**Background**

A brand that sells construction toys online wants a motorized building-block robot: a rabbit that a child of six or older plugs together and then watches hop across the floor. Sets travel by parcel post. Returns in this trade come mostly from broken pieces, wrongly inserted cells and drives damaged by small hands. The maker is a toy firm with moulding, presswork, printing, a tool room and hand assembly. Its suppliers cover motors, electronics, springs, castings, turned and machined parts, extrusions, sheet, fasteners and plating.

**Goals**

- Hop forward on smooth indoor floors, at least 100 mm a hop, at 70 to 120 hops a minute on fresh cells.
- Run 8 hours on one set of household cells, 4.5 V in all, drawing no more than 0.9 W in the hardest part of a hop.
- Let the child reuse the drive and the power supply in other models, with the lead leaving on either side.
- Cost about 9 dollars at the factory, without cells but with tooling spread over three years.

**Constraints**

- 20,000 sets a year.
- At most 180 mm long, 105 mm wide and 135 mm high in any pose; at most 280 g with cells.
- Blocks fit the brand's other sets: 4.4 mm holes on a 7 mm grid, 5 mm from the last hole to the edge, standard blocks 7 mm thick, studs 3.5 mm long.
- One stud needs at most 15 N to join and holds at least 4 N.
- A leg held still or forced backward, or a cell put in the wrong way round, does no damage.
- After a 0.85 m drop, blocks may come apart but not break.
- EN 71, ASTM F963 and IEC 62115 apply. The cells are reached only with a tool, and the closure's screw cannot get lost.

**Design reasoning**

**What a hop asks of the drive**

A block stud is a press fit, so it makes a poor pivot. Legs driven by cranks and links would need extra running joints. Instead, each hind leg is plugged off centre on a wheel, and both wheels share one axle. Each turn lifts the rump, throws it forward and drops it, while stiff fore paws skid.

The leg's centre line lies 12.1 mm from the axle, and its toe reaches about 26 mm along the leg. With half of the permitted 280 g on the axle, the lift takes 0.28 × 9.81 / 2 × 0.026 = 0.036 N·m. The toe lands ahead of the axle, nearer the rabbit's middle, and so may carry more than half. The outline that meets the floor is roughly 140 mm round, which is the travel of one turn without slip.

**Cells on the back**

Eight hours at an estimated 0.14 A is 1.1 Ah. AAA cells hold about that much and leave no reserve, so three AA cells are used. End to end they measure 151 mm, and with a head in front the rabbit would pass 180 mm. Side by side they are 45.3 mm wide, too wide for the 35 mm between the side plates. They therefore lie in a box on top, 56 mm wide, which forms the rabbit's back and puts the lid within reach.

**Turning the motor lengthwise**

A size 130 brushed motor is cheap and common. With shaft and terminals it is 37 mm long, but the gear case has only 32 mm inside. To seat it crosswise and keep the blocks symmetrical about a middle row of holes, each side plate would have to move out by a whole pitch, at a total width of about 109 mm, over the limit. So the motor lies lengthwise and a crown gear turns the drive through the corner.

A worm would also turn it, in one stage. But a self-locking worm leaves nothing to yield when a child forces a leg, so the train is made of gears that can be driven backward.

**Ratio, torque and a forced leg**

On 4.5 V the motor idles at 12,500 × 4.5 / 6 = 9,375 rpm. The stages are 10:30, 12:36, 12:36 and 12:42, or 94.5 to 1, which gives 99 rpm at the axle. At 70 % efficiency the motor's best working torque of 0.0007 N·m becomes 0.046 N·m, against 0.036 for the lift alone. Stall gives 0.14 N·m.

A leg forced back against the running motor meets 0.14 / 0.7² = 0.29 N·m. A slip clutch would limit this, but it adds pieces that the cost aim does not allow. The last gear is made 5.7 mm wide instead. Its teeth carry 0.29 / 0.0105 = 27.6 N, which with a form factor of 0.3 is 27.6 / (5.7 × 0.5 × 0.3) = 32 MPa. Moist nylon yields at about 40; the forced-leg test must show that the notched roots bear repeats.

Pinion and clusters are acetal; crown and output gear are nylon, so that unlike plastics run together at every mesh but the one between the two clusters. The idle gears turn on 2 mm steel pins. The output gear's 6.2 mm journals run in 6.4 mm bores in the ABS case, which saves bought bearings.

**The axle and its wheels**

The axle is a hexagon of zinc-plated steel, cut from drawn bar, 3.7 mm across flats. Its corners measure 4.27 mm, so it still passes any 4.4 mm hole. At the side plates a 5.6 mm hole leaves it 0.66 mm clear, and only the gear's journals carry it. If one leg takes the whole forced load, the shear stress is 290 / (0.19 × 3.7³) = 30 MPa. Bending by the overhanging leg comes on top. A force at the toe of 0.29 / 0.026 = 11 N, 25 mm outside the gear's hub, bends it with 11 × 25 / (0.104 × 3.7³) = 52 MPa; together that makes √(52² + 3 × 30²) = 74 MPa. A moulded axle of acetal, which yields at 60 to 70, could give way. Even mild steel bears about 235, at 1.1 cm³ × (7.9 − 1.4) g/cm³ = 7 g more.

Each wheel has six knobs at a radius of 14 mm. In a regular hexagon neighbours are one radius apart, so any two neighbours take a bar's studs, which also stand 14 mm apart. Soft TPE bushes with a 3.4 mm seat grip the axle and hold the wheels on.

**Blocks that can be moulded by the hundred thousand**

At 20,000 sets the 40 mouldings in each rabbit justify steel moulds, and the cost aim asks for few of them. There are 21 moulded shapes. One bar serves six times, as legs and brow; one strip serves five times, as paws and forehead. Only the ear needs a slide.

A solid 7 mm block would sink and cool slowly. Each block is instead a 1 mm rim round a 1.2 mm middle web, with a tube for every hole. ABS takes drops better than polystyrene. Studs are 4.42 mm in 4.4 mm holes, for an estimated grip of 5 to 12 N, and the core pins must be lapped to reach it.

The gear case has three studs a side, 4.48 mm across two lands. Each is relieved toward the middle of the three, so that all enter although moulded spacings stray.

**Power that survives mistakes**

Ribs stand 0.5 mm proud of the contact plates. A cell's pip passes between them, but its flat end does not, so a reversed cell makes no contact there. A stalled motor draws 4.5 / 9.6 = 0.47 A, and a resettable fuse trips at 0.4 A. A diode takes the winding's current when the switch opens. Neither fuse nor diode is drawn in the program.

The box has a two-pin socket in each side wall, wired alike, so the motor turns the same way on either. The motor's lead loops down the far side and under the side plate into the case, where 0.9 mm slits pinch its 1.2 mm wires. Inside the box, the long black wire is pinched in slits of the cells' ribs.

The lid slides under the cover on two tongues and is locked by an M2 screw in a brass insert. A nylon washer on the screw's waist keeps it captive.

**Assembly and service**

The factory closes the gear motor with three screws. Pins, gears, motor and crown are all laid in from one side. In the box, contacts clip over their walls, and two screws from below clamp board and cover together. Pupils are shut in under cemented domes. The child plugs the rest together: side plates on the gear case, axle and wheels, legs, battery box with neck, then the head. For service the lid needs one screw, and the motor unplugs by its grip.

**Check against the brief**

- Hop length: to be tested; about 140 mm without slip, against 100, and less with shorter hind toes.
- Hop rate: to be tested; 99 a minute unloaded, about 70 at 0.14 A, which is the lower limit. Shorter hind toes lighten the load and so raise the rate.
- Run time of 8 hours: to be tested; it needs 1.1 Ah, and AA alkaline cells hold about twice that.
- Power of 0.9 W: missed by estimate. At 242 g the lift needs about 0.2 A, or 0.9 W, and paw friction comes on top. The hind toes must reach less than 26 mm; how much less has to be worked out with that friction and the toe's share of the weight, and it shortens the hop.
- Reuse, with the lead on either side: met, by a socket in each side wall.
- Size: met, at under 160 mm long with a leg pointing rearward, about 95 wide over the cable loop and 119 high, against 180, 105 and 135.
- Mass: met by estimate, 242 g against 280.
- Block grid: met, except on the ears and knob wheels, whose holes lie on a circle, and for three wider holes in each side plate and one in each strip. The brand has yet to be asked about these, and about edges of 4.75 mm on the ears and 6.25 along the strips.
- Stud force: to be tested; 5 to 12 N estimated. The gear case's tighter studs still need an estimate.
- Leg held or forced: not met with this fuse. On used cells a stall draws only 0.41 A, so the fuse may trip late, and at 1.2 V a cell, with 3.6 / 9.6 = 0.38 A, not at all. A lower fuse is no cure: it trips at about twice what it holds, so one for the hop's 0.14 A needs 0.28 A, and cells at 0.9 V give no more in a stall (2.7 / 9.6). Beside the fuse, the board needs an electronic cut-off that opens when more than 0.2 A flows for longer than a lift. Its circuit has to be worked out, and its delay with the new hind toes.
- Reversed cell: met by the ribs, which keep its flat end 0.5 mm off the plate.
- Drop: to be tested.
- Cells behind a tool: met, by the lid's screw. Captive screw: to be tested, as the washer holds its thread by only 0.15 mm a side. The rest of the toy standards: to be tested.
- Cost: not costed; parts, labour and tools over 60,000 sets have to be added up before release. Shared block shapes, plain bearings, a common motor and the missing clutch serve it.

Two weaknesses remain. On carpet that grips, the rabbit can somersault backward. The cable loop stands about 20 mm out from the box and can catch. The instructions must bar carpet, and the lead needs a clip.

To be done next, as the model that follows has neither the cut-off nor the shorter toes yet:

1. Cut-off, then the test of a held and a forced leg, also on used cells. Release waits for both.
2. Hind toes, then the power in the lift. Release waits for them too.

design.py (build123d, millimetres) builds the pieces and their assembly, and ends with product, the parts list, where each made piece names the folder of its shop programs. Its other words: bodies: what moves as one, the first standing still; joins: how the copies of a body hold; joints: a tree, each at 0 in the pose drawn; flexible: thin and springy; stops: copies that meet at the end of a range; couples: gears, screws, belts and cables; rolls: how it runs on the floor; springs: their two ends; cables: drawn only; order: each copy with the way it comes from, and how far; show: about six seconds of the product at work; along: threaded on before the wire is fixed; wobbles: wheels off centre; yearly: how many are made in a year; spec: the ratings, loads, sizes and flows of such a product; drives: what moves each axis. Part 1 of 2:

FILE: design.py
"""Hopping rabbit of plug-together blocks: one gear motor turns two off-centre hind legs."""

from functools import cache
from math import acos, asin, atan2, cos, degrees, dist, hypot, pi, radians, sin, tan

from build123d import *


# The block system
PITCH = 7
THICK = 7
EDGE = 5  # from the last hole to the edge
HOLE = 4.4
BIG_HOLE = 5.6
TUBE = 6.7
BIG_TUBE = 7.8
RIM = 1
WEB = 1.2
TIE, TIE_SUNK = 2, 0.9  # ribs, sunk under the face, fill the slits between the tubes
STUD, STUD_LONG, STUD_FLATS = 4.42, 3.5, 3.4  # 0.02 tight over a hole's land, 5 to 12 N a stud; core pins are lapped to this grip
STUD_POCKET = (2, 1.7, 1.1)  # long, wide, deep
SOCKET_DEEP = 3.6
LEAD_IN, LAND = 0.2, 0.8  # a hole is straight over its land, and drafted from there to its mouth
DRAFT, RIB_DRAFT, BORE_DRAFT = 1, 0.7, 0.6
SHUT_OFF = 3  # draft of the edges along which the two halves of a mould close on each other
ROOT_R = 0.4  # at the roots of the ribs and bosses inside the gear case and the battery box
PLAY = 0.2  # between mouldings that run or slip together
SIDE_HOLES, FACE_HOLES, BAR_HOLES = (11, 5), (5, 5), (5, 1)
NECK_BEND, NECK_FIRST, NECK_HOLES = 45, 6, 5  # the first hole of each arm is measured from the knee
STRIP_WIDE, STRIP_THICK, STRIP_CORNER = 12.5, 3.7, 1.5
STRIP_RIM, STRIP_SUNK, STRIP_NOTCH = 1.3, 0.5, 4.8
STRIP_SLOT = (4.7, 4.45)  # inside its round mouth the middle hole is a slot, which takes up the stray of a third stud
EAR_RADIUS, EAR_WIDE = 35, 9.5
EAR_HOLES = [45 + a for a in (-33.5, -12, 0, 12, 33.5)]

# Shafts and what sits on them
HEX, HEX_SEAT, BUSH_SEAT = 3.7, 3.74, 3.4  # across flats; gear and wheels slide on, and the soft bushes keep wheels and nose on their shafts
AXLE_LONG, NOSE_LONG = 94, 20
BUSH_D, BUSH_LONG = 8.6, 6
KNOBS, KNOB_RADIUS, KNOB_D, KNOB_COLLAR = 6, 2 * PITCH, 6.8, 6.2
WHEEL_FACE = 2.4  # from the middle of the knobs
WHEEL_BACK, WHEEL_NOSE, KNOB_BACK = 1.8, 3.6, 3  # the hub's ends, and the flat on each knob toward the side plate
WHEEL_HUB, WHEEL_DISC, WHEEL_WEB, SPOKE = 7.6, 12, 2.8, 3.8
SPACER_D, SPACER_BORE, SPACER_LONG = 8, 4.4, 2  # a wheel that is pushed home on it keeps its knobs 0.8 off the side plate

# Eyes
EYE_D, EYE_STAND, EYE_PLATE = 18.6, 5, 1.2
EYE_STEM = 6.6
EYE_RIM, EYE_RIM_HIGH = 0.9, 0.6
DOME_D, DOME_SIDE, DOME_HIGH, DOME_WALL = 16.6, 1.7, 3.6, 0.8
PUPIL_D, PUPIL_THICK = 11, 0.5

# Places on the body: x across, y rearward from the side plate's first hole, z up
TOP_ROW = 60
SIDE_X, NECK_X = 3 * PITCH, 2 * PITCH
KNEE_Y = -PITCH - NECK_FIRST
SIDE_Y, SIDE_Z = 5 * PITCH, TOP_ROW - 2 * PITCH
AXLE_Y, AXLE_Z = 9 * PITCH, TOP_ROW - 4 * PITCH
FORE_Y = -EDGE - THICK / 2
SPACER_X = SIDE_X + THICK / 2 + PLAY
WHEEL_X = SPACER_X + SPACER_LONG + WHEEL_BACK
HIND_TURN = 15
HIND_THROW = KNOB_RADIUS * cos(pi / KNOBS)
BAR_HALF = 2 * PITCH + EDGE

# Gear train, 94.5 to 1
MODULE, PRESSURE, SHIFT, ADDENDUM, THINNING = 0.5, 20, 0.25, 0.9, 0.06
WHEEL_ADDENDUM = 1  # the clusters' wheels have full teeth, which stay in mesh when the gears take up the play on their pins
MOTOR_TEETH, CROWN_TEETH, PINION_TEETH, WHEEL_TEETH, OUTPUT_TEETH = 10, 30, 12, 36, 42
GEAR_PIN, GEAR_PIN_LONG, GEAR_BORE = 2, 16, 2.2
PIN_HOLE_TIGHT, PIN_HOLE_FREE = 1.98, 2.06
GEAR_HUB, GEAR_HUB_HIGH = 4.2, 0.5
CROWN_SHIFT = 0.15  # of its bosses toward the motor's pinion, whose teeth push the crown back against one of them
CLUSTER_PINION, CLUSTER_WHEEL = 6.5, 3  # face widths
CROWN_ROOT, CROWN_TIP, CROWN_DISC = 3.25, 2.25, 1.5  # from the motor's axis
CROWN_INNER, CROWN_OUTER, CROWN_TOOTH = 7.4, 8.6, (1.08, 0.34)
CROWN_END, FIRST_END, SECOND_END = -2.6, -8.5, -12.5  # where each gear's pinion ends, across the case
OUTPUT_FROM, OUTPUT_TO, OUTPUT_WEB = -12.3, -6.6, 1.8  # teeth wide enough for a leg that is forced back against the motor
OUTPUT_HUB, JOURNAL, JOURNAL_FROM, JOURNAL_TO = 7.1, 6.2, 15, 17.3
MOTOR_PINION_AT, MOTOR_PINION_LONG, MOTOR_PINION_BORE = 2.6, 5, 1.97
MOTOR_BACK = 13.6  # from the crown's axis to the motor's face

# Size 130 can motor
MOTOR_D, MOTOR_FLATS, MOTOR_LONG, MOTOR_CAP = 20.1, 15.1, 25, 5
MOTOR_BOSS, MOTOR_BOSS_HIGH, MOTOR_SHAFT, MOTOR_SHAFT_LONG = 6.1, 1.6, 2, 9
MOTOR_TAB_X, MOTOR_TAB_LONG = 6.6, 3

# Gear case, about the axle: x rearward, y up, z across
CASE_HALF, CASE_WALL = SIDE_X - THICK / 2, 1.5
CASE_FRONT, CASE_TOP, CASE_ROUND = -AXLE_Y - EDGE, 22.8, 13
CASE_CHIN, CASE_BELLY = -0.8, -41
CASE_EDGE_R = 1.5 * CASE_WALL  # leaves half a wall of radius inside
CASE_STUDS = [(-7 * PITCH, 2 * PITCH), (-2 * PITCH, 2 * PITCH), (-5 * PITCH, 0)]
CASE_STUD, DIAMOND_NARROW, DIAMOND_CORE = 4.48, 3.8, 1.8  # 0.08 tight across the lands, and 0.3 free each way along the relief
DIAMOND_LAND = 40  # degrees
STUD_CENTRE = [sum(places) / len(CASE_STUDS) for places in zip(*CASE_STUDS)]
CASE_SCREWS = [(-49, -1.5), (-27.5, -5.4), (5.5, 15.6)]
CASE_CRADLES, CASE_RIB = (-55, -43), 1
CASE_WIRE_X, GRIP_Y, GRIP_SLIT = -65.3, 3.6, 0.9  # wall and grip rib pinch the motor's wires by a quarter
PIN_BOSS, BOSS_CORE = 4.3, 2.2
BRACE_SUNK = 0.5  # the rib between the clusters' two long bosses ends so far under the shorter one's tip

# Tapping screws ST2.2
SCREW_D, SCREW_HEAD, SCREW_HEAD_HIGH = 2.2, 4.2, 1.8
SCREW_LONG = 9.5
SCREW_PILOT, SCREW_CLEAR, SCREW_WELL, SCREW_SEAT = 1.65, 2.4, 4.6, 1.4
SCREW_BOSS, SCREW_TUBE = 4.6, 7

# The lid's captive screw M2, its retaining washer and its brass insert
CAPTIVE_D, CAPTIVE_PITCH, CAPTIVE_LONG, CAPTIVE_THREAD, CAPTIVE_WAIST = 2, 0.4, 10, 4, 1.4
CAPTIVE_HEAD, CAPTIVE_HEAD_HIGH = 4, 1.6
RETAINER_D, RETAINER_BORE, RETAINER_THICK = 4, 1.7, 0.3  # nylon, in the sizes of ISO 7089 M1.6
RETAINER_WELL, RETAINER_DEEP = 4.3, 4.6  # the undone screw drops clear of the lid, until its washer lands on this well's floor
INSERT_D, INSERT_LONG, INSERT_DEEP, INSERT_BOSS = 3, 4, 5.6, 6.2
LID_SEAT = RETAINER_DEEP + SCREW_SEAT

# Battery box, with z = 0 at its underside
BOX_Z = TOP_ROW + EDGE
BOX_HALF, BOX_FRONT, BOX_CORNER_Y, BOX_REAR, BOX_HIGH = 28, -5.6, 78, 83, 21
BOX_WALL, BOX_FLOOR = 1.4, SOCKET_DEEP + 1.1
BOX_FRONT_R, BOX_REAR_R, BOX_TOP_R, BOX_BILGE_R = 4.6, 6, 4.2, 7
COVER_SEAM, LID_SEAM, SPLIT_Y, SPLIT_GAP = 9.5, 13, 15.5, 0.15
BOX_HOLES = (7, 11)
BASE_CORE, FRONT_CORE, FRONT_CORE_Y = 3, 1.8, -2.65  # between four sockets, and before the first row
SOCKET_BEVEL = 0.25  # round a socket's floor, just clear of a stud's lead-in
GUTTER_X = 22.3  # outside it the floor drops round the outer sockets, so that the bilge is one wall thick
GUTTER_R, DECK_BLEND, DECK_EDGE_R = BOX_WALL / 2, 1, 0.5  # a gutter's bottom, the bays between the sockets, the floor's edge
LAP_ROOT, LAP_LONG, LAP_THICK = 1.5, 1.2, 1  # the cover's lip under the lid, before and behind the seam
WINDOW_WIDE, WINDOW_HIGH, SOCKET_X, SOCKET_Y = 8, 4.2, 19.6, 5
LAMP_AT, LAMP_D, LAMP_PROUD = (-5, 7), 3, 1
SWITCH_AT = (7, 9)
PANEL_AT, PANEL_SIZE, PANEL_HIGH = (7, 6), (19, 14), 0.6
FIELD_AT, FIELD_SIZE, FIELD_HIGH = (-8, 7.5), (15, 11), 0.25  # the low step round the lamp
SLIDER_SIZE, SLIDER_TOP = (7.5, 5), 24.4
SLIDER_FLANGE, SLIDER_FLANGE_Z = (15.5, 7.4, 1.1), 18.1
COVER_SCREWS, LID_SCREW = [(-NECK_X, 0), (NECK_X, 0)], (0, 79)
TONGUE_X, TONGUE_WIDE, TONGUE_LONG, TONGUE_THICK, TONGUE_PLAY = 22.2, 3.4, 2.4, 1.4, 0.3
LUG_LONG, LUG_THICK, LUG_HIGH = 3, 1, 1.5
LUGS = [(12, COVER_SEAM), (22, LID_SEAM), (68, LID_SEAM)]

# Board and its parts
BOARD_TOP, BOARD_THICK, BOARD_HALF, BOARD_FRONT, BOARD_REAR = 9.4, 1.6, 25.2, -2.9, 14.3
SOCKET_PITCH, SOCKET_WIDE, SOCKET_HIGH, SOCKET_BACK, SOCKET_MOUTH = 2.5, 7.5, 4.2, 1.5, 6.7  # JST EH, side entry
SOCKET_FLOOR, PIN_HEIGHT, PIN_SQUARE = 2.3, 2.2, 0.64
PLUG_LONG, PLUG_NOSE, PLUG_FLANGE = 6.5, (6.2, 3.2), (7, 3.8)  # JST EHR-2
PLUG_GRIP, PLUG_GRIP_LONG, PLUG_GRIP_OFF = (7.6, 4.6), 5, 0.3  # the grip stands wholly outside the box's wall
PLUG_GRIP_FROM = BOX_HALF + PLUG_GRIP_OFF - SOCKET_X
SWITCH_SIZE, SWITCH_LEVER, SWITCH_TRAVEL, SWITCH_PITCH = (12.7, 6.9, 8), (4, 3, 4), 4, 4.7
LAMP_PITCH, LEAD_LONG = 2.54, 3.2
PLUS_PAD, MINUS_PAD = (22.5, 11.7), (-22.5, 11.7)
SWITCH_DRILL, SOCKET_DRILL, LAMP_DRILL, WIRE_DRILL = 1.6, 1, 0.9, 0.85
WIRE = 1.2

# Three cells IEC LR6 (AA) and their contacts
CELL_D, CELL_LONG, CELL_PIP, CELL_PIP_HIGH = 14.3, 50.3, 5.1, 1.2
CELL_PITCH, CELL_Z, CELL_SEAT = 15.5, 12, 14.7
CELL_RIBS, CELL_RIB_THICK = (4 * PITCH, 9 * PITCH), 1
CELL_RIB_TOP = COVER_SEAM - PLAY  # up to here the fences too reach from wall to wall
RUN_X, RUN_Z = -24, 6.2  # the black wire is pinched in a slit of each rib, low beside the outer cell
FENCE_Y, FENCE_THICK, FENCE_HALF, FENCE_TOP = 16.2, 1.3, 20.2, 18
GUARD_GAP, GUARD_WIDE, GUARD_PROUD, GUARD_TOP = 7.4, 0.9, 0.5, 17  # ribs that let a cell's pip reach a plate, but not its flat end
PLATE_THICK, PLATE_WIDE, PLATE_RADIUS = 0.2, 6.6, 0.4
SADDLE_GAP, SADDLE_BACK, SADDLE_FRONT = FENCE_THICK, 8, 9.4
SADDLE_FREE = 3  # degrees by which the back leg closes when off the fence, which it so pinches by 0.6
EYELET_WIDE, EYELET_HIGH, EYELET_BAR = 3.2, 2.6, 1.4  # the window in a back leg, and the bar under it
CATCH_WIDE, CATCH_HIGH, CATCH_PROUD, CATCH_PLAY = 2.6, 2, 0.5, 0.15  # the rear fence's barbs, which snap into these windows
TAG_X, TAG_DROP, TAG_WIDE, TAG_HOLE = 7, 5, 3.2, 1  # an end contact's solder tag stands in free air, past the end of the fence
LINK_BRIDGE = 1  # how far the bridge between two plates reaches down the fence
SPRING_D, SPRING_WIRE, SPRING_COILS, SPRING_FREE, SPRING_FITTED = 5, 0.5, 4.5, 8, 4.6  # 5 N, and 3 N on the shortest cell
PLATE_FACE = SADDLE_GAP / 2 + PLATE_THICK
CONTACT_X, LINK_X = CELL_PITCH, -CELL_PITCH / 2  # along either fence
CATCH_Z = FENCE_TOP - SADDLE_BACK + EYELET_BAR + CATCH_PLAY
REAR_FENCE_Y = FENCE_Y + 2 * PLATE_FACE + CELL_LONG + SPRING_FITTED

UP = (Align.CENTER, Align.CENTER, Align.MIN)
DOWN = (Align.CENTER, Align.CENTER, Align.MAX)


def polar(radius, angle, centre=(0, 0)):
    return centre[0] + radius * cos(radians(angle)), centre[1] + radius * sin(radians(angle))


def spread(count):
    """Places of a row of holes about its middle."""
    return [(k - (count - 1) / 2) * PITCH for k in range(count)]


def lean(height, angle=DRAFT):
    return height * tan(radians(angle))


SECOND_WAY, FIRST_WAY, CROWN_WAY = 123, -135, 135  # from each axis to the one before it
SECOND_AT = polar(MODULE * (PINION_TEETH + OUTPUT_TEETH) / 2, SECOND_WAY)
FIRST_AT = polar(MODULE * (PINION_TEETH + WHEEL_TEETH) / 2, FIRST_WAY, SECOND_AT)
CROWN_AT = polar(MODULE * (PINION_TEETH + WHEEL_TEETH) / 2, CROWN_WAY, FIRST_AT)
MOTOR_AT = (CROWN_AT[0] - MOTOR_BACK, CROWN_AT[1])
CLUSTER_LONG = CLUSTER_PINION + CLUSTER_WHEEL + GEAR_HUB_HIGH
IDLERS = [(CROWN_AT, CROWN_END - CROWN_SHIFT, CROWN_ROOT + CROWN_DISC + GEAR_HUB_HIGH - CROWN_SHIFT),
          (FIRST_AT, FIRST_END, FIRST_END + CLUSTER_LONG),
          (SECOND_AT, SECOND_END, SECOND_END + CLUSTER_LONG)]
RATIO = CROWN_TEETH / MOTOR_TEETH * (WHEEL_TEETH / PINION_TEETH) ** 2 * OUTPUT_TEETH / PINION_TEETH


# ---------------------------------------------------------------- blocks

@cache
def stud():
    """An edge stud along +x, with two flats and a pocket in each."""
    with BuildPart() as part:
        with BuildSketch(Plane.YZ.offset(-0.3)):
            Circle(STUD / 2)
        extrude(amount=STUD_LONG + 0.3)
        chamfer(part.faces().sort_by(Axis.X)[-1].edges(), LEAD_IN)
        Box(4 * STUD_LONG, 2 * STUD, STUD_FLATS, mode=Mode.INTERSECT)
        long, wide, deep = STUD_POCKET
        with Locations(*[(0.2 + long / 2, 0, side * STUD_FLATS / 2) for side in (1, -1)]):
            Box(long, wide, 2 * deep, mode=Mode.SUBTRACT)
    return part.part


def bore(diameter, height, land=LAND):
    """A hole from z = 0 up to a face: a straight land, a drafted length and a lead-in."""
    r, neck = diameter / 2, height - LEAD_IN
    wall = [(r, land), (r + lean(neck - land, BORE_DRAFT), neck)] if land < neck else [(r, neck)]
    with BuildPart() as part:
        with BuildSketch(Plane.XZ):
            Polygon((0, 0), (r, 0), *wall, (r + LEAD_IN, height), (0, height), align=None)
        revolve(axis=Axis.Z)
    return part.part


def tube(diameter, height, draft=RIB_DRAFT):
    """A drafted boss that stands on z = 0 and has that diameter at its tip."""
    with BuildPart() as part:
        Cone(diameter / 2 + lean(height, draft), diameter / 2, height, align=UP)
    return part.part


def boss(diameter, height, draft=RIB_DRAFT):
    """A tube that is blended into the floor at z = 0."""
    root = diameter / 2 + lean(height, draft)
    with BuildPart() as part:
        with BuildSketch(Plane.XZ) as section:
            Polygon((0, -ROOT_R), (root + ROOT_R, -ROOT_R), (root + ROOT_R, 0), (root, 0), (diameter / 2, height), (0, height), align=None)
            fillet(section.vertices().sort_by_distance((root, 0))[0], ROOT_R)
        revolve(axis=Axis.Z)
    return part.part


def corners(solid):
    """The edges at which a solid's faces meet at an angle."""
    def sharp(edge):
        normals = [face.normal_at(edge @ 0.5) for face in solid.faces() if edge in face.edges()]
        return normals[0].get_angle(normals[-1]) > 10
    return solid.edges().filter_by(sharp)


def rounded(pocket, mouth):
    """A pocket with all its corners rounded, but for the rim of its mouth at that height."""
    return pocket.fillet(ROOT_R, [edge for edge in corners(pocket) if abs(edge.center().Z - mouth) > 0.01])


def pilot(height):
    """A tapping screw's drafted hole, from z = 0 up to a face."""
    r, neck = SCREW_PILOT / 2, height - 0.5
    with BuildPart() as part:
        with BuildSketch(Plane.XZ):
            Polygon((0, 0), (r, 0), (r + lean(neck, BORE_DRAFT), neck), (SCREW_D / 2, height), (0, height), align=None)
        revolve(axis=Axis.Z)
    return part.part


def block(outline, holes, ties, studs, big=()):
    """A rim round a middle web, a tube for each hole, ribs between the tubes, and studs on the edge."""
    with BuildSketch(Plane.XY.offset(WEB / 2)) as room:
        add(outline)
        offset(amount=-RIM - lean(THICK), kind=Kind.INTERSECTION)
    with BuildPart() as part:
        extrude(outline, THICK / 2, dir=(0, 0, 1), taper=DRAFT)
        extrude(room.sketch, THICK / 2, dir=(0, 0, 1), taper=-DRAFT, mode=Mode.SUBTRACT)
        extrude(ties, THICK / 2 - TIE_SUNK, dir=(0, 0, 1))
        sizes = [(TUBE, HOLE, [h for h in holes if h not in big]), (BIG_TUBE, BIG_HOLE, big)]
        for outside, _, places in sizes:
            if places:
                with Locations(*places):
                    add(tube(outside, THICK / 2, 1.5 * DRAFT))
        for _, inside, places in sizes:
            if places:
                with Locations(*places):
                    add(bore(inside, THICK / 2), mode=Mode.SUBTRACT)
        mirror(about=Plane.XY)
        with Locations(*[Location(at, angle) for at, angle in studs]):
            add(stud())
    return part.part


def plate(columns, rows, big=()):
    """A rectangular block. Opposite edges have their studs at alternate holes, so that neighbours interlock."""
    xs, ys = spread(columns), spread(rows)
    half_x, half_y = xs[-1] + EDGE, ys[-1] + EDGE
    with BuildSketch() as outline:
        Rectangle(2 * half_x, 2 * half_y)
    with BuildSketch() as ties:
        with GridLocations(0, PITCH, 1, rows):
            Rectangle(2 * half_x - RIM, TIE)
        with GridLocations(PITCH, 0, columns, 1):
            Rectangle(TIE, 2 * half_y - RIM)
    studs = [((x, half_y), 90) for x in xs[1::2]] + [((x, -half_y), -90) for x in xs[::2]]
    studs += [((half_x, y), 0) for y in ys[1::2] or ys] + [((-half_x, y), 180) for y in ys[::2]]
    return block(outline.sketch, [(x, y) for x in xs for y in ys], ties.sketch, studs, big)


def make_side_plate():
    rows = spread(SIDE_HOLES[1])
    axle = (AXLE_Y - SIDE_Y, AXLE_Z - SIDE_Z)  # a large hole lets the axle pass free, behind the wheel
    return plate(*SIDE_HOLES, big=[(0, rows[0]), (0, rows[-1]), axle])


def make_face_plate():
    return plate(*FACE_HOLES)


def make_bar():
    return plate(*BAR_HOLES)


NECK_STEPS = [NECK_FIRST + k * PITCH for k in range(NECK_HOLES)]
NECK_LONG = NECK_STEPS[-1] + EDGE


def make_neck_block():
    """Two arms at 135 degrees, with the knee at the origin."""
    down = 180 + NECK_BEND  # the level arm is as long as the slanted one

    def band(half, long):
        mitre = half * tan(radians(NECK_BEND / 2))
        end = polar(long, down)
        return [(long, -half), (long, half), (-mitre, half), polar(half, down - 90, end), polar(half, down + 90, end), (mitre, -half)]

    holes = [polar(step, way) for way in (0, down) for step in NECK_STEPS]
    with BuildSketch() as outline:
        Polygon(*band(EDGE, NECK_LONG), align=None)
    with BuildSketch() as ties:
        Polygon(*band(TIE / 2, NECK_LONG - RIM / 2), align=None)
        with Locations(*[Location(polar(step, way), way) for way in (0, down) for step in NECK_STEPS]):
            Rectangle(TIE, 2 * EDGE - RIM)
    studs = [(polar(EDGE, out, polar(step, way)), out) for way, out in ((0, 90), (down, down - 90)) for step in NECK_STEPS[::2]]
    return block(outline.sketch, holes, ties.sketch, studs + [((NECK_LONG, 0), 0)])


def make_ear():
    """A quarter ring about the origin, with a stud at one end and a socket at the other."""
    holes = [polar(EAR_RADIUS, angle) for angle in EAR_HOLES]
    outer, inner = EAR_RADIUS + EAR_WIDE / 2, EAR_RADIUS - EAR_WIDE / 2
    with BuildSketch() as outline:
        Circle(outer)
        Circle(inner, mode=Mode.SUBTRACT)
        Rectangle(outer, outer, align=Align.MIN, mode=Mode.INTERSECT)
    with BuildSketch() as ties:
        with Locations(*[Location(at, angle) for at, angle in zip(holes, EAR_HOLES)]):
            Rectangle(EAR_WIDE - RIM, TIE)
        with Locations(*[Location(polar(EAR_RADIUS, angle), angle) for angle in (sum(EAR_HOLES[1:3]) / 2, sum(EAR_HOLES[2:4]) / 2)]):
            Rectangle(TIE, PITCH / 2)
    with BuildPart() as part:
        add(block(outline.sketch, holes, ties.sketch, [((EAR_RADIUS, 0), -90)]))
        with Locations((RIM / 2, EAR_RADIUS, 0)):  # the socket's housing
            Box(SOCKET_DEEP + 0.2, EAR_WIDE - RIM, THICK - TIE_SUNK, align=(Align.MIN, Align.CENTER, Align.CENTER))
        with Locations(Location((SOCKET_DEEP, EAR_RADIUS, 0), (0, -90, 0))):
            add(bore(HOLE, SOCKET_DEEP), mode=Mode.SUBTRACT)
    return part.part


def make_strip():
    holes = [(x, 0) for x in spread(BAR_HOLES[0])]
    with BuildPart() as part:
        with BuildSketch():
            RectangleRounded(2 * BAR_HALF, STRIP_WIDE, STRIP_CORNER)
        extrude(amount=STRIP_THICK / 2, taper=DRAFT)
        with BuildSketch(Plane.XY.offset(STRIP_THICK / 2)):
            RectangleRounded(2 * (BAR_HALF - STRIP_RIM), STRIP_WIDE - 2 * STRIP_RIM, 0.6)
            Rectangle(2 * BAR_HALF, TIE, mode=Mode.SUBTRACT)
            with Locations(*holes):
                Circle(TUBE / 2, mode=Mode.SUBTRACT)
        extrude(amount=-STRIP_SUNK, mode=Mode.SUBTRACT)
        with Locations(*holes):
            add(bore(HOLE, STRIP_THICK / 2), mode=Mode.SUBTRACT)
        with BuildSketch():
            SlotOverall(*STRIP_SLOT)
        extrude(amount=STRIP_THICK / 2, mode=Mode.SUBTRACT)
        with GridLocations(6 * PITCH, 0, 2, 1):  # room for the next stud of the row
            Cylinder(STRIP_NOTCH / 2, STRIP_THICK, mode=Mode.SUBTRACT)
        mirror(about=Plane.XY)
    return part.part


# ---------------------------------------------------------------- shafts, wheels, eyes

def hexagon_shaft(length):
    with BuildPart() as part:
        with BuildSketch():
            RegularPolygon(HEX / 2, 6, major_radius=False)
        extrude(amount=length / 2, both=True)
        chamfer([e for face in part.faces().filter_by(Plane.XY) for e in face.edges()], 0.3)
    return part.part


def hexagon_seat(bottom, top, flats=HEX_SEAT):
    """The room for a shaft, with a lead-in at both ends."""
    corner = flats / 2 / cos(pi / 6)
    with BuildPart() as part:
        with BuildSketch(Plane.XY.offset(bottom)):
            RegularPolygon(flats / 2, 6, major_radius=False)
        extrude(amount=top - bottom)
        with Locations(Location((0, 0, bottom)), Location((0, 0, top), (180, 0, 0))):
            Cone(corner + 0.1, corner - 0.4, 0.5, align=UP)
    return part.part


def make_axle():
    return hexagon_shaft(AXLE_LONG)


def make_nose_pin():
    return hexagon_shaft(NOSE_LONG)


def make_bush():
    with BuildPart() as part:
        Cone(BUSH_D / 2, BUSH_D / 2 - lean(BUSH_LONG), BUSH_LONG, align=UP)
        fillet(part.edges().sort_by(Axis.Z)[-1], 0.4)
        add(hexagon_seat(0, BUSH_LONG, BUSH_SEAT), mode=Mode.SUBTRACT)
    return part.part


def make_knob_wheel():
    """Six ball knobs, two pitches apart, each with a socket in its outer side."""
    with BuildPart() as part:
        with BuildSketch():
            Circle(WHEEL_DISC / 2)
            with PolarLocations(0, KNOBS, start_angle=90):
                Rectangle(KNOB_RADIUS - 1.5, SPOKE, align=(Align.MIN, Align.CENTER))
        extrude(amount=WHEEL_WEB / 2, taper=3 * DRAFT)
        mirror(about=Plane.XY)
        add(tube(WHEEL_HUB, WHEEL_NOSE, DRAFT))
        add(tube(WHEEL_HUB, WHEEL_BACK, DRAFT), rotation=(180, 0, 0))
        with BuildPart(mode=Mode.PRIVATE) as knob:
            with BuildSketch(Plane.XZ):
                with BuildLine():
                    neck = polar(KNOB_D / 2, degrees(acos(KNOB_COLLAR / KNOB_D)))
                    flat = polar(KNOB_D / 2, -degrees(asin(2 * KNOB_BACK / KNOB_D)))
                    ThreePointArc(flat, (KNOB_D / 2, 0), neck)
                    Polyline(neck, (neck[0] - lean(WHEEL_FACE - neck[1], 5 * DRAFT), WHEEL_FACE), (0, WHEEL_FACE), (0, -KNOB_BACK), flat)
                make_face()
            revolve(axis=Axis.Z)
        with PolarLocations(KNOB_RADIUS, KNOBS, start_angle=90):
            add(knob.part)
            with Locations((0, 0, WHEEL_FACE - SOCKET_DEEP)):
                add(bore(HOLE, SOCKET_DEEP), mode=Mode.SUBTRACT)
        add(hexagon_seat(-WHEEL_BACK, WHEEL_NOSE), mode=Mode.SUBTRACT)
    return part.part


def make_spacer():
    with BuildPart() as part:
        Cylinder(SPACER_D / 2, SPACER_LONG, align=UP)
        Hole(SPACER_BORE / 2)
        chamfer(part.edges().filter_by(GeomType.CIRCLE), LEAD_IN)
    return part.part


EYE_FLOOR = EYE_STAND + EYE_PLATE


def make_eye_back():
    """A dish on a hollow stem, whose shoulder stands on the face plate at z = 0."""
    with BuildPart() as part:
        with BuildSketch(Plane.XZ):
            Polygon((BOSS_CORE / 2 + lean(EYE_STAND + STUD_LONG), -STUD_LONG), (STUD / 2 - LEAD_IN, -STUD_LONG), (STUD / 2, LEAD_IN - STUD_LONG), (STUD / 2, 0),
                    (EYE_STEM / 2, 0), (EYE_STEM / 2 + lean(EYE_STAND), EYE_STAND), (EYE_D / 2 - 0.3, EYE_STAND), (EYE_D / 2, EYE_STAND + 0.3),
                    (EYE_D / 2, EYE_FLOOR + EYE_RIM_HIGH), (EYE_D / 2 - EYE_RIM + LEAD_IN, EYE_FLOOR + EYE_RIM_HIGH),
                    (EYE_D / 2 - EYE_RIM, EYE_FLOOR + EYE_RIM_HIGH - LEAD_IN), (EYE_D / 2 - EYE_RIM, EYE_FLOOR),
                    (0, EYE_FLOOR), (0, EYE_STAND), (BOSS_CORE / 2, EYE_STAND), align=None)
        revolve(axis=Axis.Z)
    return part.part


def make_eye_dome():
    with BuildPart() as part:
        for inset, mode in ((0, Mode.ADD), (DOME_WALL, Mode.SUBTRACT)):
            r, side, high = DOME_D / 2 - inset, DOME_SIDE - 0.6 * inset, DOME_HIGH - inset
            with BuildSketch(Plane.XZ) as section:
                with BuildLine():
                    Polyline((0, high), (0, 0), (r, 0), (r - lean(side), side))
                    TangentArc((0, high), (r - lean(side), side), tangent=(1, 0))
                make_face()
                fillet(section.vertices().sort_by(Axis.X)[-2], 1.1 - inset)
            revolve(axis=Axis.Z, mode=mode)
    return part.part


def make_pupil():
    with BuildPart() as part:
        Cylinder(PUPIL_D / 2, PUPIL_THICK, align=UP)
    return part.part


# ---------------------------------------------------------------- gear motor

def spur(teeth, shift, addendum=ADDENDUM):
    """An involute outline with a tooth on +x."""
    pitch, angle = MODULE * teeth / 2, radians(PRESSURE)
    base, tip, root = pitch * cos(angle), pitch + MODULE * (addendum + shift), pitch - MODULE * (1.25 - shift)
    thickness = MODULE * (pi / 2 + 2 * shift * tan(angle)) - THINNING

    def flank(r, side):
        at = acos(min(base / r, 1))
        return polar(r, side * degrees(thickness / 2 / pitch + tan(angle) - angle - tan(at) + at))

    start, foot = max(base, root - 0.05), root - 0.2
    with BuildSketch() as tooth:
        with BuildLine():
            for side in (1, -1):
                ThreePointArc(*[flank(r, side) for r in (start, (start + tip) / 2, tip)])
            Line(flank(tip, 1), flank(tip, -1))
            Polyline(flank(start, 1), flank(foot, 1), flank(foot, -1), flank(start, -1))
        make_face()
    with BuildSketch() as outline:
        Circle(root)
        with PolarLocations(0, teeth):
            add(tooth.sketch)
    return outline.sketch


def make_motor_pinion():
    with BuildPart() as part:
        extrude(spur(MOTOR_TEETH, SHIFT), MOTOR_PINION_LONG, dir=(0, 0, 1))
        with Locations(Location((0, 0, MOTOR_PINION_LONG), (180, 0, 0))):
            add(bore(MOTOR_PINION_BORE, MOTOR_PINION_LONG, land=MOTOR_PINION_LONG), mode=Mode.SUBTRACT)
    return part.part


def make_crown_gear():
    """Crown teeth and a pinion on one side of a disc; z = 0 is level with the motor's axis."""
    with BuildPart() as part:
        with Locations((0, 0, CROWN_ROOT)):
            add(tube(2 * CROWN_OUTER + 0.4, CROWN_DISC, DRAFT))
            add(tube(GEAR_HUB, CROWN_DISC + GEAR_HUB_HIGH, DRAFT))
        extrude(Pos(0, 0, CROWN_END) * spur(PINION_TEETH, SHIFT), CROWN_ROOT - CROWN_END, dir=(0, 0, 1))
        with BuildPart(mode=Mode.PRIVATE) as tooth:
            with BuildSketch(Plane.YZ.offset(CROWN_INNER)):
                foot, land = CROWN_TOOTH
                Polygon((-foot / 2, CROWN_ROOT), (-land / 2, CROWN_TIP), (land / 2, CROWN_TIP), (foot / 2, CROWN_ROOT), align=None)
            extrude(amount=CROWN_OUTER - CROWN_INNER, dir=(1, 0, 0))
        with PolarLocations(0, CROWN_TEETH):
            add(tooth.part)
        Hole(GEAR_BORE / 2)
    return part.part


def make_cluster_gear():
    with BuildPart() as part:
        extrude(spur(PINION_TEETH, SHIFT), CLUSTER_PINION, dir=(0, 0, 1))
        extrude(Pos(0, 0, CLUSTER_PINION) * spur(WHEEL_TEETH, -SHIFT, WHEEL_ADDENDUM), CLUSTER_WHEEL, dir=(0, 0, 1))
        with BuildSketch(Plane.XY.offset(CLUSTER_PINION + CLUSTER_WHEEL)):  # leaves a web between hub and rim
            Circle(MODULE * WHEEL_TEETH / 2 - 2.1)
        extrude(amount=-CLUSTER_WHEEL / 2, taper=DRAFT, mode=Mode.SUBTRACT)
        with Locations((0, 0, CLUSTER_PINION)):
            add(tube(GEAR_HUB, CLUSTER_WHEEL + GEAR_HUB_HIGH, DRAFT))
        Hole(GEAR_BORE / 2)
    return part.part


def make_output_gear():
    """The last wheel, on a hub that runs in both walls of the case."""
    with BuildPart() as part:
        extrude(Pos(0, 0, OUTPUT_FROM) * spur(OUTPUT_TEETH, -SHIFT), OUTPUT_TO - OUTPUT_FROM, dir=(0, 0, 1))
        with BuildSketch(Plane.XY.offset(OUTPUT_FROM)):
            Circle(MODULE * OUTPUT_TEETH / 2 - 2.3)
        extrude(amount=OUTPUT_TO - OUTPUT_FROM - OUTPUT_WEB, taper=DRAFT, mode=Mode.SUBTRACT)
        with BuildSketch(Plane.XZ):
            hub, journal = OUTPUT_HUB / 2, JOURNAL / 2
            Polygon((0, -JOURNAL_TO), (journal - LEAD_IN, -JOURNAL_TO), (journal, LEAD_IN - JOURNAL_TO), (journal, -JOURNAL_FROM), (hub, -JOURNAL_FROM),
                    (hub + lean(JOURNAL_FROM - OUTPUT_TO, RIB_DRAFT), OUTPUT_TO),
                    (hub, JOURNAL_FROM), (journal, JOURNAL_FROM), (journal, JOURNAL_TO - LEAD_IN), (journal - LEAD_IN, JOURNAL_TO), (0, JOURNAL_TO), align=None)
        revolve(axis=Axis.Z)
        add(hexagon_seat(-JOURNAL_TO, JOURNAL_TO), mode=Mode.SUBTRACT)
        with BuildSketch(Plane.XY.offset(LAND), Plane.XY.offset(-LAND).rotated((180, 0, 0))):  # the seat opens toward both ends
            RegularPolygon(HEX_SEAT / 2, 6, major_radius=False)
        extrude(amount=JOURNAL_TO - LAND, taper=-BORE_DRAFT, mode=Mode.SUBTRACT)
    return part.part


def can_section(grow=0):
    with BuildSketch() as section:
        Circle(MOTOR_D / 2 + grow)
        Rectangle(2 * MOTOR_D, MOTOR_FLATS + 2 * grow, mode=Mode.INTERSECT)
    return section.sketch


def make_motor():
    with BuildPart() as part:
        extrude(can_section(), MOTOR_CAP - MOTOR_LONG)
        fillet(part.faces().sort_by(Axis.Z)[-1].edges(), 0.9)
        extrude(Pos(0, 0, -MOTOR_LONG) * can_section(-0.5), MOTOR_CAP)
        Cylinder(MOTOR_BOSS / 2, MOTOR_BOSS_HIGH, align=UP)
        Cylinder(MOTOR_SHAFT / 2 + 0.02, 2 * MOTOR_BOSS_HIGH + 2, mode=Mode.SUBTRACT)
        with Locations((0, 0, -MOTOR_LONG)):
            Cylinder(MOTOR_BOSS / 2, MOTOR_TAB_LONG / 2, align=DOWN)
            with GridLocations(2 * MOTOR_TAB_X, 0, 2, 1):
                Box(0.4, 2, MOTOR_TAB_LONG, align=DOWN)
    return part.part


def make_motor_shaft():
    with BuildPart() as part:
        with Locations((0, 0, MOTOR_SHAFT_LONG)):
            Cylinder(MOTOR_SHAFT / 2, MOTOR_SHAFT_LONG + MOTOR_BOSS_HIGH + 0.9, align=DOWN)
        chamfer(part.edges().group_by(Axis.Z)[-1], 0.2)
    return part.part


def make_gear_pin():
    with BuildPart() as part:
        Cylinder(GEAR_PIN / 2, GEAR_PIN_LONG, align=UP)
        chamfer(part.edges().filter_by(GeomType.CIRCLE), 0.2)
    return part.part


def case_body(inset=0):
    """Half of the case from the seam outward, or with an inset the room inside it."""
    with BuildSketch() as outline:
        Polygon((CASE_FRONT, CASE_CHIN), (CASE_BELLY, -CASE_ROUND), (CASE_ROUND, -CASE_ROUND), (CASE_ROUND, CASE_TOP), (CASE_FRONT, CASE_TOP), align=None)
        fillet(outline.vertices().sort_by_distance((CASE_ROUND, -CASE_ROUND))[0], CASE_ROUND)
        for corner in ((CASE_FRONT, CASE_CHIN), (CASE_BELLY, -CASE_ROUND), (CASE_ROUND, CASE_TOP), (CASE_FRONT, CASE_TOP)):
            fillet(outline.vertices().sort_by_distance(corner)[0], 2.6)
        if inset:
            offset(amount=-inset)
    with BuildPart() as part:
        extrude(outline.sketch, CASE_HALF - inset, dir=(0, 0, 1), taper=DRAFT)
        fillet(part.faces().sort_by(Axis.Z)[-1].edges(), CASE_EDGE_R - inset)
    return part.part


def case_wells(side):
    """Holes that open outward in one half: place, diameter at the floor, height of the floor."""
    wells = [(at, BOSS_CORE, side * (low + high) / 2 + GEAR_PIN_LONG / 2 + 1.5) for at, low, high in IDLERS]
    wells += [(at, SCREW_WELL, SCREW_SEAT) if side > 0 else (at, BOSS_CORE, SCREW_LONG + 1) for at in CASE_SCREWS]
    return [well for well in wells if well[2] < CASE_HALF - 2]


def wire_slit():
    """The way of the motor's two wires, side by side, through the wall and the grip rib."""
    with BuildPart() as part:
        with Locations((CASE_WIRE_X, GRIP_Y + CASE_RIB, 0)):
            Box(GRIP_SLIT, 8, 2 * WIRE + 0.4, align=(Align.CENTER, Align.MAX, Align.CENTER))
    return part.part


def case_room():
    """The pockets of one half, between its walls and ribs, with all their corners rounded."""
    play = PLAY + 0.05
    front, rear = MOTOR_AT[0] + play + CASE_RIB / 2, MOTOR_AT[0] - MOTOR_LONG - play - CASE_RIB / 2
    tip, root = CASE_RIB / 2, CASE_RIB / 2 + lean(CASE_HALF, RIB_DRAFT)
    with BuildPart() as part:
        add(case_body(CASE_WALL))
        with BuildSketch(Plane.XZ):
            for x in (front, rear, *CASE_CRADLES):
                Polygon((x - tip, 0), (x + tip, 0), (x + root, CASE_HALF), (x - root, CASE_HALF), align=None)
        extrude(amount=2 * CASE_TOP, both=True, mode=Mode.SUBTRACT)
        with BuildSketch(Plane.YZ.offset(rear)):  # grip rib
            Polygon((GRIP_Y - tip, 0), (GRIP_Y + tip, 0), (GRIP_Y + root, CASE_HALF), (GRIP_Y - root, CASE_HALF), align=None)
        extrude(amount=CASE_FRONT - rear, mode=Mode.SUBTRACT)
    with BuildPart() as room:
        add([rounded(pocket, 0) for pocket in part.solids()])
    return room.part


def case_stud():
    """A hollow diamond stud: it grips on two lands at +y and -y, and is relieved along x."""
    with BuildPart() as part:
        Cylinder(CASE_STUD / 2, STUD_LONG, align=UP)
        chamfer(part.edges().sort_by(Axis.Z)[-1], LEAD_IN)
        with BuildSketch():
            land = polar(CASE_STUD / 2, 90 - DIAMOND_LAND / 2)
            side = [(land[0], -CASE_STUD), (land[0], -land[1]), (DIAMOND_NARROW / 2, -land[0]), (DIAMOND_NARROW / 2, land[0]), land, (land[0], CASE_STUD)]
            Polygon(*side, *[(-x, -y) for x, y in side], align=None)
        extrude(amount=STUD_LONG, mode=Mode.INTERSECT)
        with Locations(Location((0, 0, STUD_LONG), (180, 0, 0))):
            add(tube(DIAMOND_CORE, STUD_LONG), mode=Mode.SUBTRACT)
    return part.part


def brace(length, height):
    """A drafted rib along +x that is blended into the floor at z = 0."""
    tip, root = CASE_RIB / 2, CASE_RIB / 2 + lean(height, RIB_DRAFT)
    with BuildPart() as part:
        with BuildSketch(Plane.YZ) as section:
            Polygon((0, -ROOT_R), (root + ROOT_R, -ROOT_R), (root + ROOT_R, 0), (root, 0), (tip, height), (0, height), align=None)
            fillet(section.vertices().sort_by_distance((root, 0))[0], ROOT_R)
            mirror(about=Plane.YZ)
        extrude(amount=length)
    return part.part


def case_half(side):
    """One half, open toward -z: side 1 takes the screws' heads, side -1 their threads and the pins."""
    inside = CASE_HALF - CASE_WALL
    on_motor = Plane((*MOTOR_AT, 0), x_dir=(0, 0, 1), z_dir=(1, 0, 0))
    with BuildPart() as part:
        add(case_body())
        add(case_room(), mode=Mode.SUBTRACT)
        extrude(on_motor.offset(-1) * can_section(PLAY / 2), 2 - MOTOR_LONG, mode=Mode.SUBTRACT)
        with Locations(on_motor):
            Cylinder((MOTOR_BOSS + PLAY) / 2, 6, mode=Mode.SUBTRACT)
        with BuildSketch(on_motor.offset(-MOTOR_LONG)):  # window for the terminals
            Polygon((0, -3.6), (MOTOR_TAB_X + 1.4, -3.2), (MOTOR_TAB_X + 1.4, 3.2), (0, 3.6), align=None)
        extrude(amount=2, both=True, mode=Mode.SUBTRACT)
        with Locations(Location((0, 0, inside), (180, 0, 0))):  # bearing of the output gear
            add(boss(JOURNAL + 3, inside - JOURNAL_FROM - PLAY, DRAFT))
        with Locations(Location((0, 0, CASE_HALF), (180, 0, 0))):
            add(bore(JOURNAL + PLAY, CASE_HALF - JOURNAL_FROM - PLAY), mode=Mode.SUBTRACT)
        if side > 0:  # ties the clusters' long bosses together, against the teeth that push them apart
            with Locations(Location((*SECOND_AT, inside), (180, 0, -FIRST_WAY))):
                add(brace(dist(SECOND_AT, FIRST_AT), inside - (FIRST_END + CLUSTER_LONG + PLAY + BRACE_SUNK)))
        for at, low, high in IDLERS:  # bosses for the gear pins
            tip, floor = (high if side > 0 else -low) + PLAY, side * (low + high) / 2 + GEAR_PIN_LONG / 2 + 0.3
            with Locations(Location((*at, inside), (180, 0, 0))):
                add(boss(PIN_BOSS, inside - tip))
            with Locations(Location((*at, floor), (180, 0, 0))):
                add(bore(PIN_HOLE_FREE if side > 0 else PIN_HOLE_TIGHT, floor - tip, land=2 * LAND), mode=Mode.SUBTRACT)
        with Locations(*[Location((*at, inside), (180, 0, 0)) for at in CASE_SCREWS]):
            add(boss(SCREW_TUBE if side > 0 else SCREW_BOSS, inside))
        with Locations(*[Location((*at, SCREW_LONG - 0.3), (180, 0, 0)) for at in CASE_SCREWS]):
            add(bore(SCREW_CLEAR, SCREW_LONG - 0.3, land=SCREW_LONG) if side > 0 else pilot(SCREW_LONG - 0.3), mode=Mode.SUBTRACT)
        for at, diameter, floor in case_wells(side):
            with Locations(Location((*at, CASE_HALF), (180, 0, 0))):
                add(tube(diameter, CASE_HALF - floor), mode=Mode.SUBTRACT)
        # Each stud is relieved toward the middle of the three, so that together they set the side plate, and go in even if their spacing strays.
        with Locations(*[Location((x, y, CASE_HALF), degrees(atan2(y - STUD_CENTRE[1], x - STUD_CENTRE[0]))) for x, y in CASE_STUDS]):
            add(case_stud())
        add(wire_slit(), mode=Mode.SUBTRACT)
    return part.part


def make_case_left_half():
    return case_half(1)


def make_case_right_half():
    with BuildPart() as part:
        add(case_half(-1))
        mirror(about=Plane.XY, mode=Mode.REPLACE)
    return part.part


def make_screw():
    with BuildPart() as part:
        with BuildSketch(Plane.XZ):
            Polygon((0, -SCREW_LONG), (0.2, -SCREW_LONG), (SCREW_D / 2, 0.8 * SCREW_D - SCREW_LONG), (SCREW_D / 2, 0), (SCREW_HEAD / 2, 0),
                    (SCREW_HEAD / 2, 1), (SCREW_HEAD / 3, SCREW_HEAD_HIGH), (0, SCREW_HEAD_HIGH), align=None)
        revolve(axis=Axis.Z)
        with BuildSketch(Plane.XY.offset(SCREW_HEAD_HIGH)):
            Rectangle(2, 0.5)
            Rectangle(0.5, 2)
        extrude(amount=-1, mode=Mode.SUBTRACT)
    return part.part


def make_lid_screw():
    """A pan head, a waist and a short thread."""
    r, waist, start = CAPTIVE_D / 2, CAPTIVE_WAIST / 2, CAPTIVE_THREAD - CAPTIVE_LONG
    with BuildPart() as part:
        with BuildSketch(Plane.XZ):
            Polygon((0, -CAPTIVE_LONG), (r - LEAD_IN, -CAPTIVE_LONG), (r, LEAD_IN - CAPTIVE_LONG), (r, start), (waist, start), (waist, 0),
                    (CAPTIVE_HEAD / 2, 0), (CAPTIVE_HEAD / 2, 0.7), (CAPTIVE_HEAD / 3, CAPTIVE_HEAD_HIGH), (0, CAPTIVE_HEAD_HIGH), align=None)
        revolve(axis=Axis.Z)
        with BuildSketch(Plane.XY.offset(CAPTIVE_HEAD_HIGH)):
            Rectangle(2, 0.5)
            Rectangle(0.5, 2)
        extrude(amount=-1, mode=Mode.SUBTRACT)
    return part.part


def make_retaining_washer():
    """The screw forms its own way through the nylon, which then lies captive on the waist behind the thread."""
    with BuildPart() as part:
        with BuildSketch():
            Circle(RETAINER_D / 2)
            Circle(RETAINER_BORE / 2, mode=Mode.SUBTRACT)
        extrude(amount=RETAINER_THICK)
    return part.part


def make_insert():
    with BuildPart() as part:
        Cylinder(INSERT_D / 2, INSERT_LONG, align=DOWN)
        Hole(CAPTIVE_D / 2)
    return part.part


# ---------------------------------------------------------------- battery box

def box_plan(inset=0, half=BOX_HALF):
    """The box from above: a straight front and a bowed rear."""
    with BuildSketch() as plan:
        with BuildLine():
            Polyline((-half, BOX_CORNER_Y), (-half, BOX_FRONT), (half, BOX_FRONT), (half, BOX_CORNER_Y))
            ThreePointArc((half, BOX_CORNER_Y), (0, BOX_REAR), (-half, BOX_CORNER_Y))
        make_face()
        fillet(plan.vertices().group_by(Axis.Y)[-1], BOX_REAR_R)
        fillet(plan.vertices().group_by(Axis.Y)[0], BOX_FRONT_R)
        if inset:
            offset(amount=-inset)
    return plan.sketch


def hood(seam, inset=0, draft=DRAFT):
    """The box above a seam, or with an inset the room inside it. A steeper draft leans the side about the middle of its straight part."""
    flare = lean((BOX_HIGH - BOX_TOP_R - seam) / 2, draft - DRAFT)
    with BuildPart() as part:
        extrude(Pos(0, 0, seam) * box_plan(inset - flare), BOX_HIGH - inset - seam, dir=(0, 0, 1), taper=draft)
        fillet(part.faces().sort_by(Axis.Z)[-1].edges(), BOX_TOP_R - inset)
    return part.part


def base_room(inset=BOX_WALL, floor=BOX_FLOOR):
    with BuildPart() as part:
        extrude(Pos(0, 0, LID_SEAM) * box_plan(inset), LID_SEAM - floor, dir=(0, 0, -1), taper=DRAFT)
    return part.part


def bilge(inset=0):
    """The base's cross-section, with its two round lower edges, drawn out lengthwise."""
    foot, top = BOX_HALF - lean(LID_SEAM) - inset, BOX_HALF + lean(BOX_HIGH - LID_SEAM) - inset
    with BuildPart() as part:
        with BuildSketch(Plane.XZ) as section:
            Polygon((-foot, inset), (foot, inset), (top, BOX_HIGH), (-top, BOX_HIGH), align=None)
            fillet(section.vertices().group_by(Axis.Y)[0], BOX_BILGE_R - inset)
        extrude(amount=2 * BOX_REAR, both=True)
    return part.part


CATCH_FACE = FENCE_THICK / 2 + lean(FENCE_TOP - CATCH_Z, RIB_DRAFT)


def catch_slot():
    """The opening through the floor under a barb, for the steel that forms its ledge; y = 0 is the middle of the fence."""
    with BuildPart() as part:
        for down in (0, CATCH_Z - SOCKET_DEEP + ROOT_R):
            with BuildSketch(Plane.XY.offset(CATCH_Z - down)):
                with Locations((0, lean(down, BORE_DRAFT) - CATCH_FACE)):
                    Rectangle(CATCH_WIDE + 2 * lean(down, 3 * DRAFT), 2 * CATCH_PROUD + lean(down, 3 * DRAFT), align=(Align.CENTER, Align.MAX))
        loft()
    return part.part

def above_base():
    """All that lies above the stepped rim of the base."""
    with BuildPart() as part:
        with BuildSketch(Plane.YZ):
            Polygon((-60, COVER_SEAM), (SPLIT_Y, COVER_SEAM), (SPLIT_Y + lean(LID_SEAM - COVER_SEAM, 3), LID_SEAM), (140, LID_SEAM), (140, 60), (-60, 60), align=None)
        extrude(amount=80, both=True)
    return part.part


BOARD_UNDER = BOARD_TOP - BOARD_THICK
REAR_FENCE_AT = Location((0, REAR_FENCE_Y), 180)
CATCHES = [REAR_FENCE_AT * Pos(x, 0, 0) for x in (CONTACT_X, LINK_X)]
BASE_SCREWS = [(at, BOARD_UNDER, SCREW_SEAT) for at in COVER_SCREWS] + [(LID_SCREW, LID_SEAM, LID_SEAT)]  # place, top of the boss, seat


def lug(rim):
    """Stands against the inside of a wall at x = 0, and keeps cover or lid in line with the rim."""
    top, face = rim + LUG_HIGH, -PLAY - LUG_THICK
    with BuildPart() as part:
        with BuildSketch(Plane.XZ):
            Polygon((0.2, BOX_WALL), (0.2, rim), (-PLAY, rim), (-PLAY, top - 0.3), (-PLAY - 0.2, top), (face, top), (face - lean(top - BOX_WALL, RIB_DRAFT), BOX_WALL), align=None)
        extrude(amount=LUG_LONG, both=True)
        with BuildSketch(Plane.YZ):
            with Locations((0, BOX_WALL)):
                Trapezoid(LUG_LONG, top - BOX_WALL, 90 - DRAFT, align=(Align.CENTER, Align.MIN))
        extrude(amount=2 * LUG_THICK, both=True, mode=Mode.INTERSECT)
    return part.part


SOCKET_COLUMNS, SOCKET_ROWS = spread(BOX_HOLES[0]), [k * PITCH for k in range(BOX_HOLES[1])]


def rib_section(thick, top, foot, draft):
    """A drafted rib that has this thickness at its top."""
    tip, root = thick / 2, thick / 2 + lean(top - foot, draft)
    with BuildSketch() as section:
        Polygon((-root, foot), (root, foot), (tip, top), (-tip, top), align=None)
    return section.sketch


def base_bays():
    """The room in the base: bays between fences and ribs, with round gutters and round corners, and the open room above them."""
    with BuildPart() as deck:  # the floor between the two gutters, which bulges round the outer sockets
        with BuildSketch():
            Rectangle(2 * (GUTTER_X + DECK_BLEND), 3 * BOX_REAR)
            with Locations(*[(x, y) for x in (SOCKET_COLUMNS[0], SOCKET_COLUMNS[-1]) for y in (-PITCH, *SOCKET_ROWS)]):
                Circle(TUBE / 2 + DECK_BLEND)
            offset(amount=lean(BOX_FLOOR) - DECK_BLEND)
        extrude(amount=BOX_FLOOR, taper=DRAFT)
        fillet(deck.faces().sort_by(Axis.Z)[-1].edges().filter_by(Axis.X, reverse=True), DECK_EDGE_R)
    with BuildPart() as room:
        add(bilge(BOX_WALL))
        add(deck.part, mode=Mode.SUBTRACT)
        Box(4 * BOX_HALF, 2.5 * BOX_REAR, 2 * BOX_HIGH, mode=Mode.INTERSECT)
        low = room.edges().filter_by(lambda edge: edge.bounding_box().max.Z < SOCKET_DEEP)
        fillet(low.filter_by(Plane.XZ, reverse=True), GUTTER_R)
        add(base_room(floor=BOX_WALL), mode=Mode.INTERSECT)
    with BuildPart() as bays:
        add(room.part)
        split(bisect_by=Plane.XY.offset(CELL_RIB_TOP), keep=Keep.BOTTOM)
        with BuildSketch(Plane.YZ):
            with Locations((FENCE_Y, 0), (REAR_FENCE_Y, 0)):
                add(rib_section(FENCE_THICK, FENCE_TOP, 0, RIB_DRAFT))
            with Locations(*[(y, 0) for y in CELL_RIBS]):
                add(rib_section(CELL_RIB_THICK, CELL_RIB_TOP, 0, DRAFT))
        extrude(amount=BOX_HALF, both=True, mode=Mode.SUBTRACT)
    with BuildPart() as part:
        add(room.part)
        split(bisect_by=Plane.XY.offset(CELL_RIB_TOP), keep=Keep.TOP)
        add([rounded(bay, CELL_RIB_TOP) for bay in bays.solids()])
    return part.part


def base_coring():
    """What is cored out from below: a relief round the sockets, round cores between them, and one pocket behind them."""
    between, last = spread(BOX_HOLES[0] - 1), SOCKET_ROWS[-1]
    with BuildSketch() as field:
        Rectangle(2 * SOCKET_COLUMNS[-1] - TIE, 4 * BOX_REAR)
        add(box_plan(BOX_WALL + 0.5), mode=Mode.INTERSECT)
    with BuildPart() as clear:
        extrude(field.sketch, SOCKET_DEEP, dir=(0, 0, 1), taper=DRAFT)
        with Locations(*[Location((x, y, SOCKET_DEEP), (180, 0, 0)) for x in SOCKET_COLUMNS for y in SOCKET_ROWS]):
            add(tube(TUBE, SOCKET_DEEP), mode=Mode.SUBTRACT)
        with Locations(Location((*LID_SCREW, SOCKET_DEEP), (180, 0, 0))):
            add(tube(SCREW_TUBE + 0.4, SOCKET_DEEP), mode=Mode.SUBTRACT)
    with BuildPart() as pocket:
        add(clear.part)
        split(bisect_by=Plane((0, last + HOLE / 2, 0), z_dir=(0, 1, -lean(1))), keep=Keep.TOP)
        fillet(corners(pocket.solid()).filter_by(Plane.XY, reverse=True), GUTTER_R)
        fillet(pocket.faces().sort_by(Axis.Z)[-1].edges(), ROOT_R)
    with BuildPart() as part:
        add(clear.part)
        split(bisect_by=Plane.XY.offset(TIE_SUNK), keep=Keep.BOTTOM)
        add(pocket.part)
        for diameter, rows in ((BASE_CORE, [y + PITCH / 2 for y in SOCKET_ROWS[:-1]]), (FRONT_CORE, [FRONT_CORE_Y])):
            with BuildPart(mode=Mode.PRIVATE) as core:
                add(tube(diameter, SOCKET_DEEP))
                fillet(core.faces().sort_by(Axis.Z)[-1].edges(), GUTTER_R)
            with Locations(*[(x, y) for x in between for y in rows]):
                add(core.part)
    return part.part
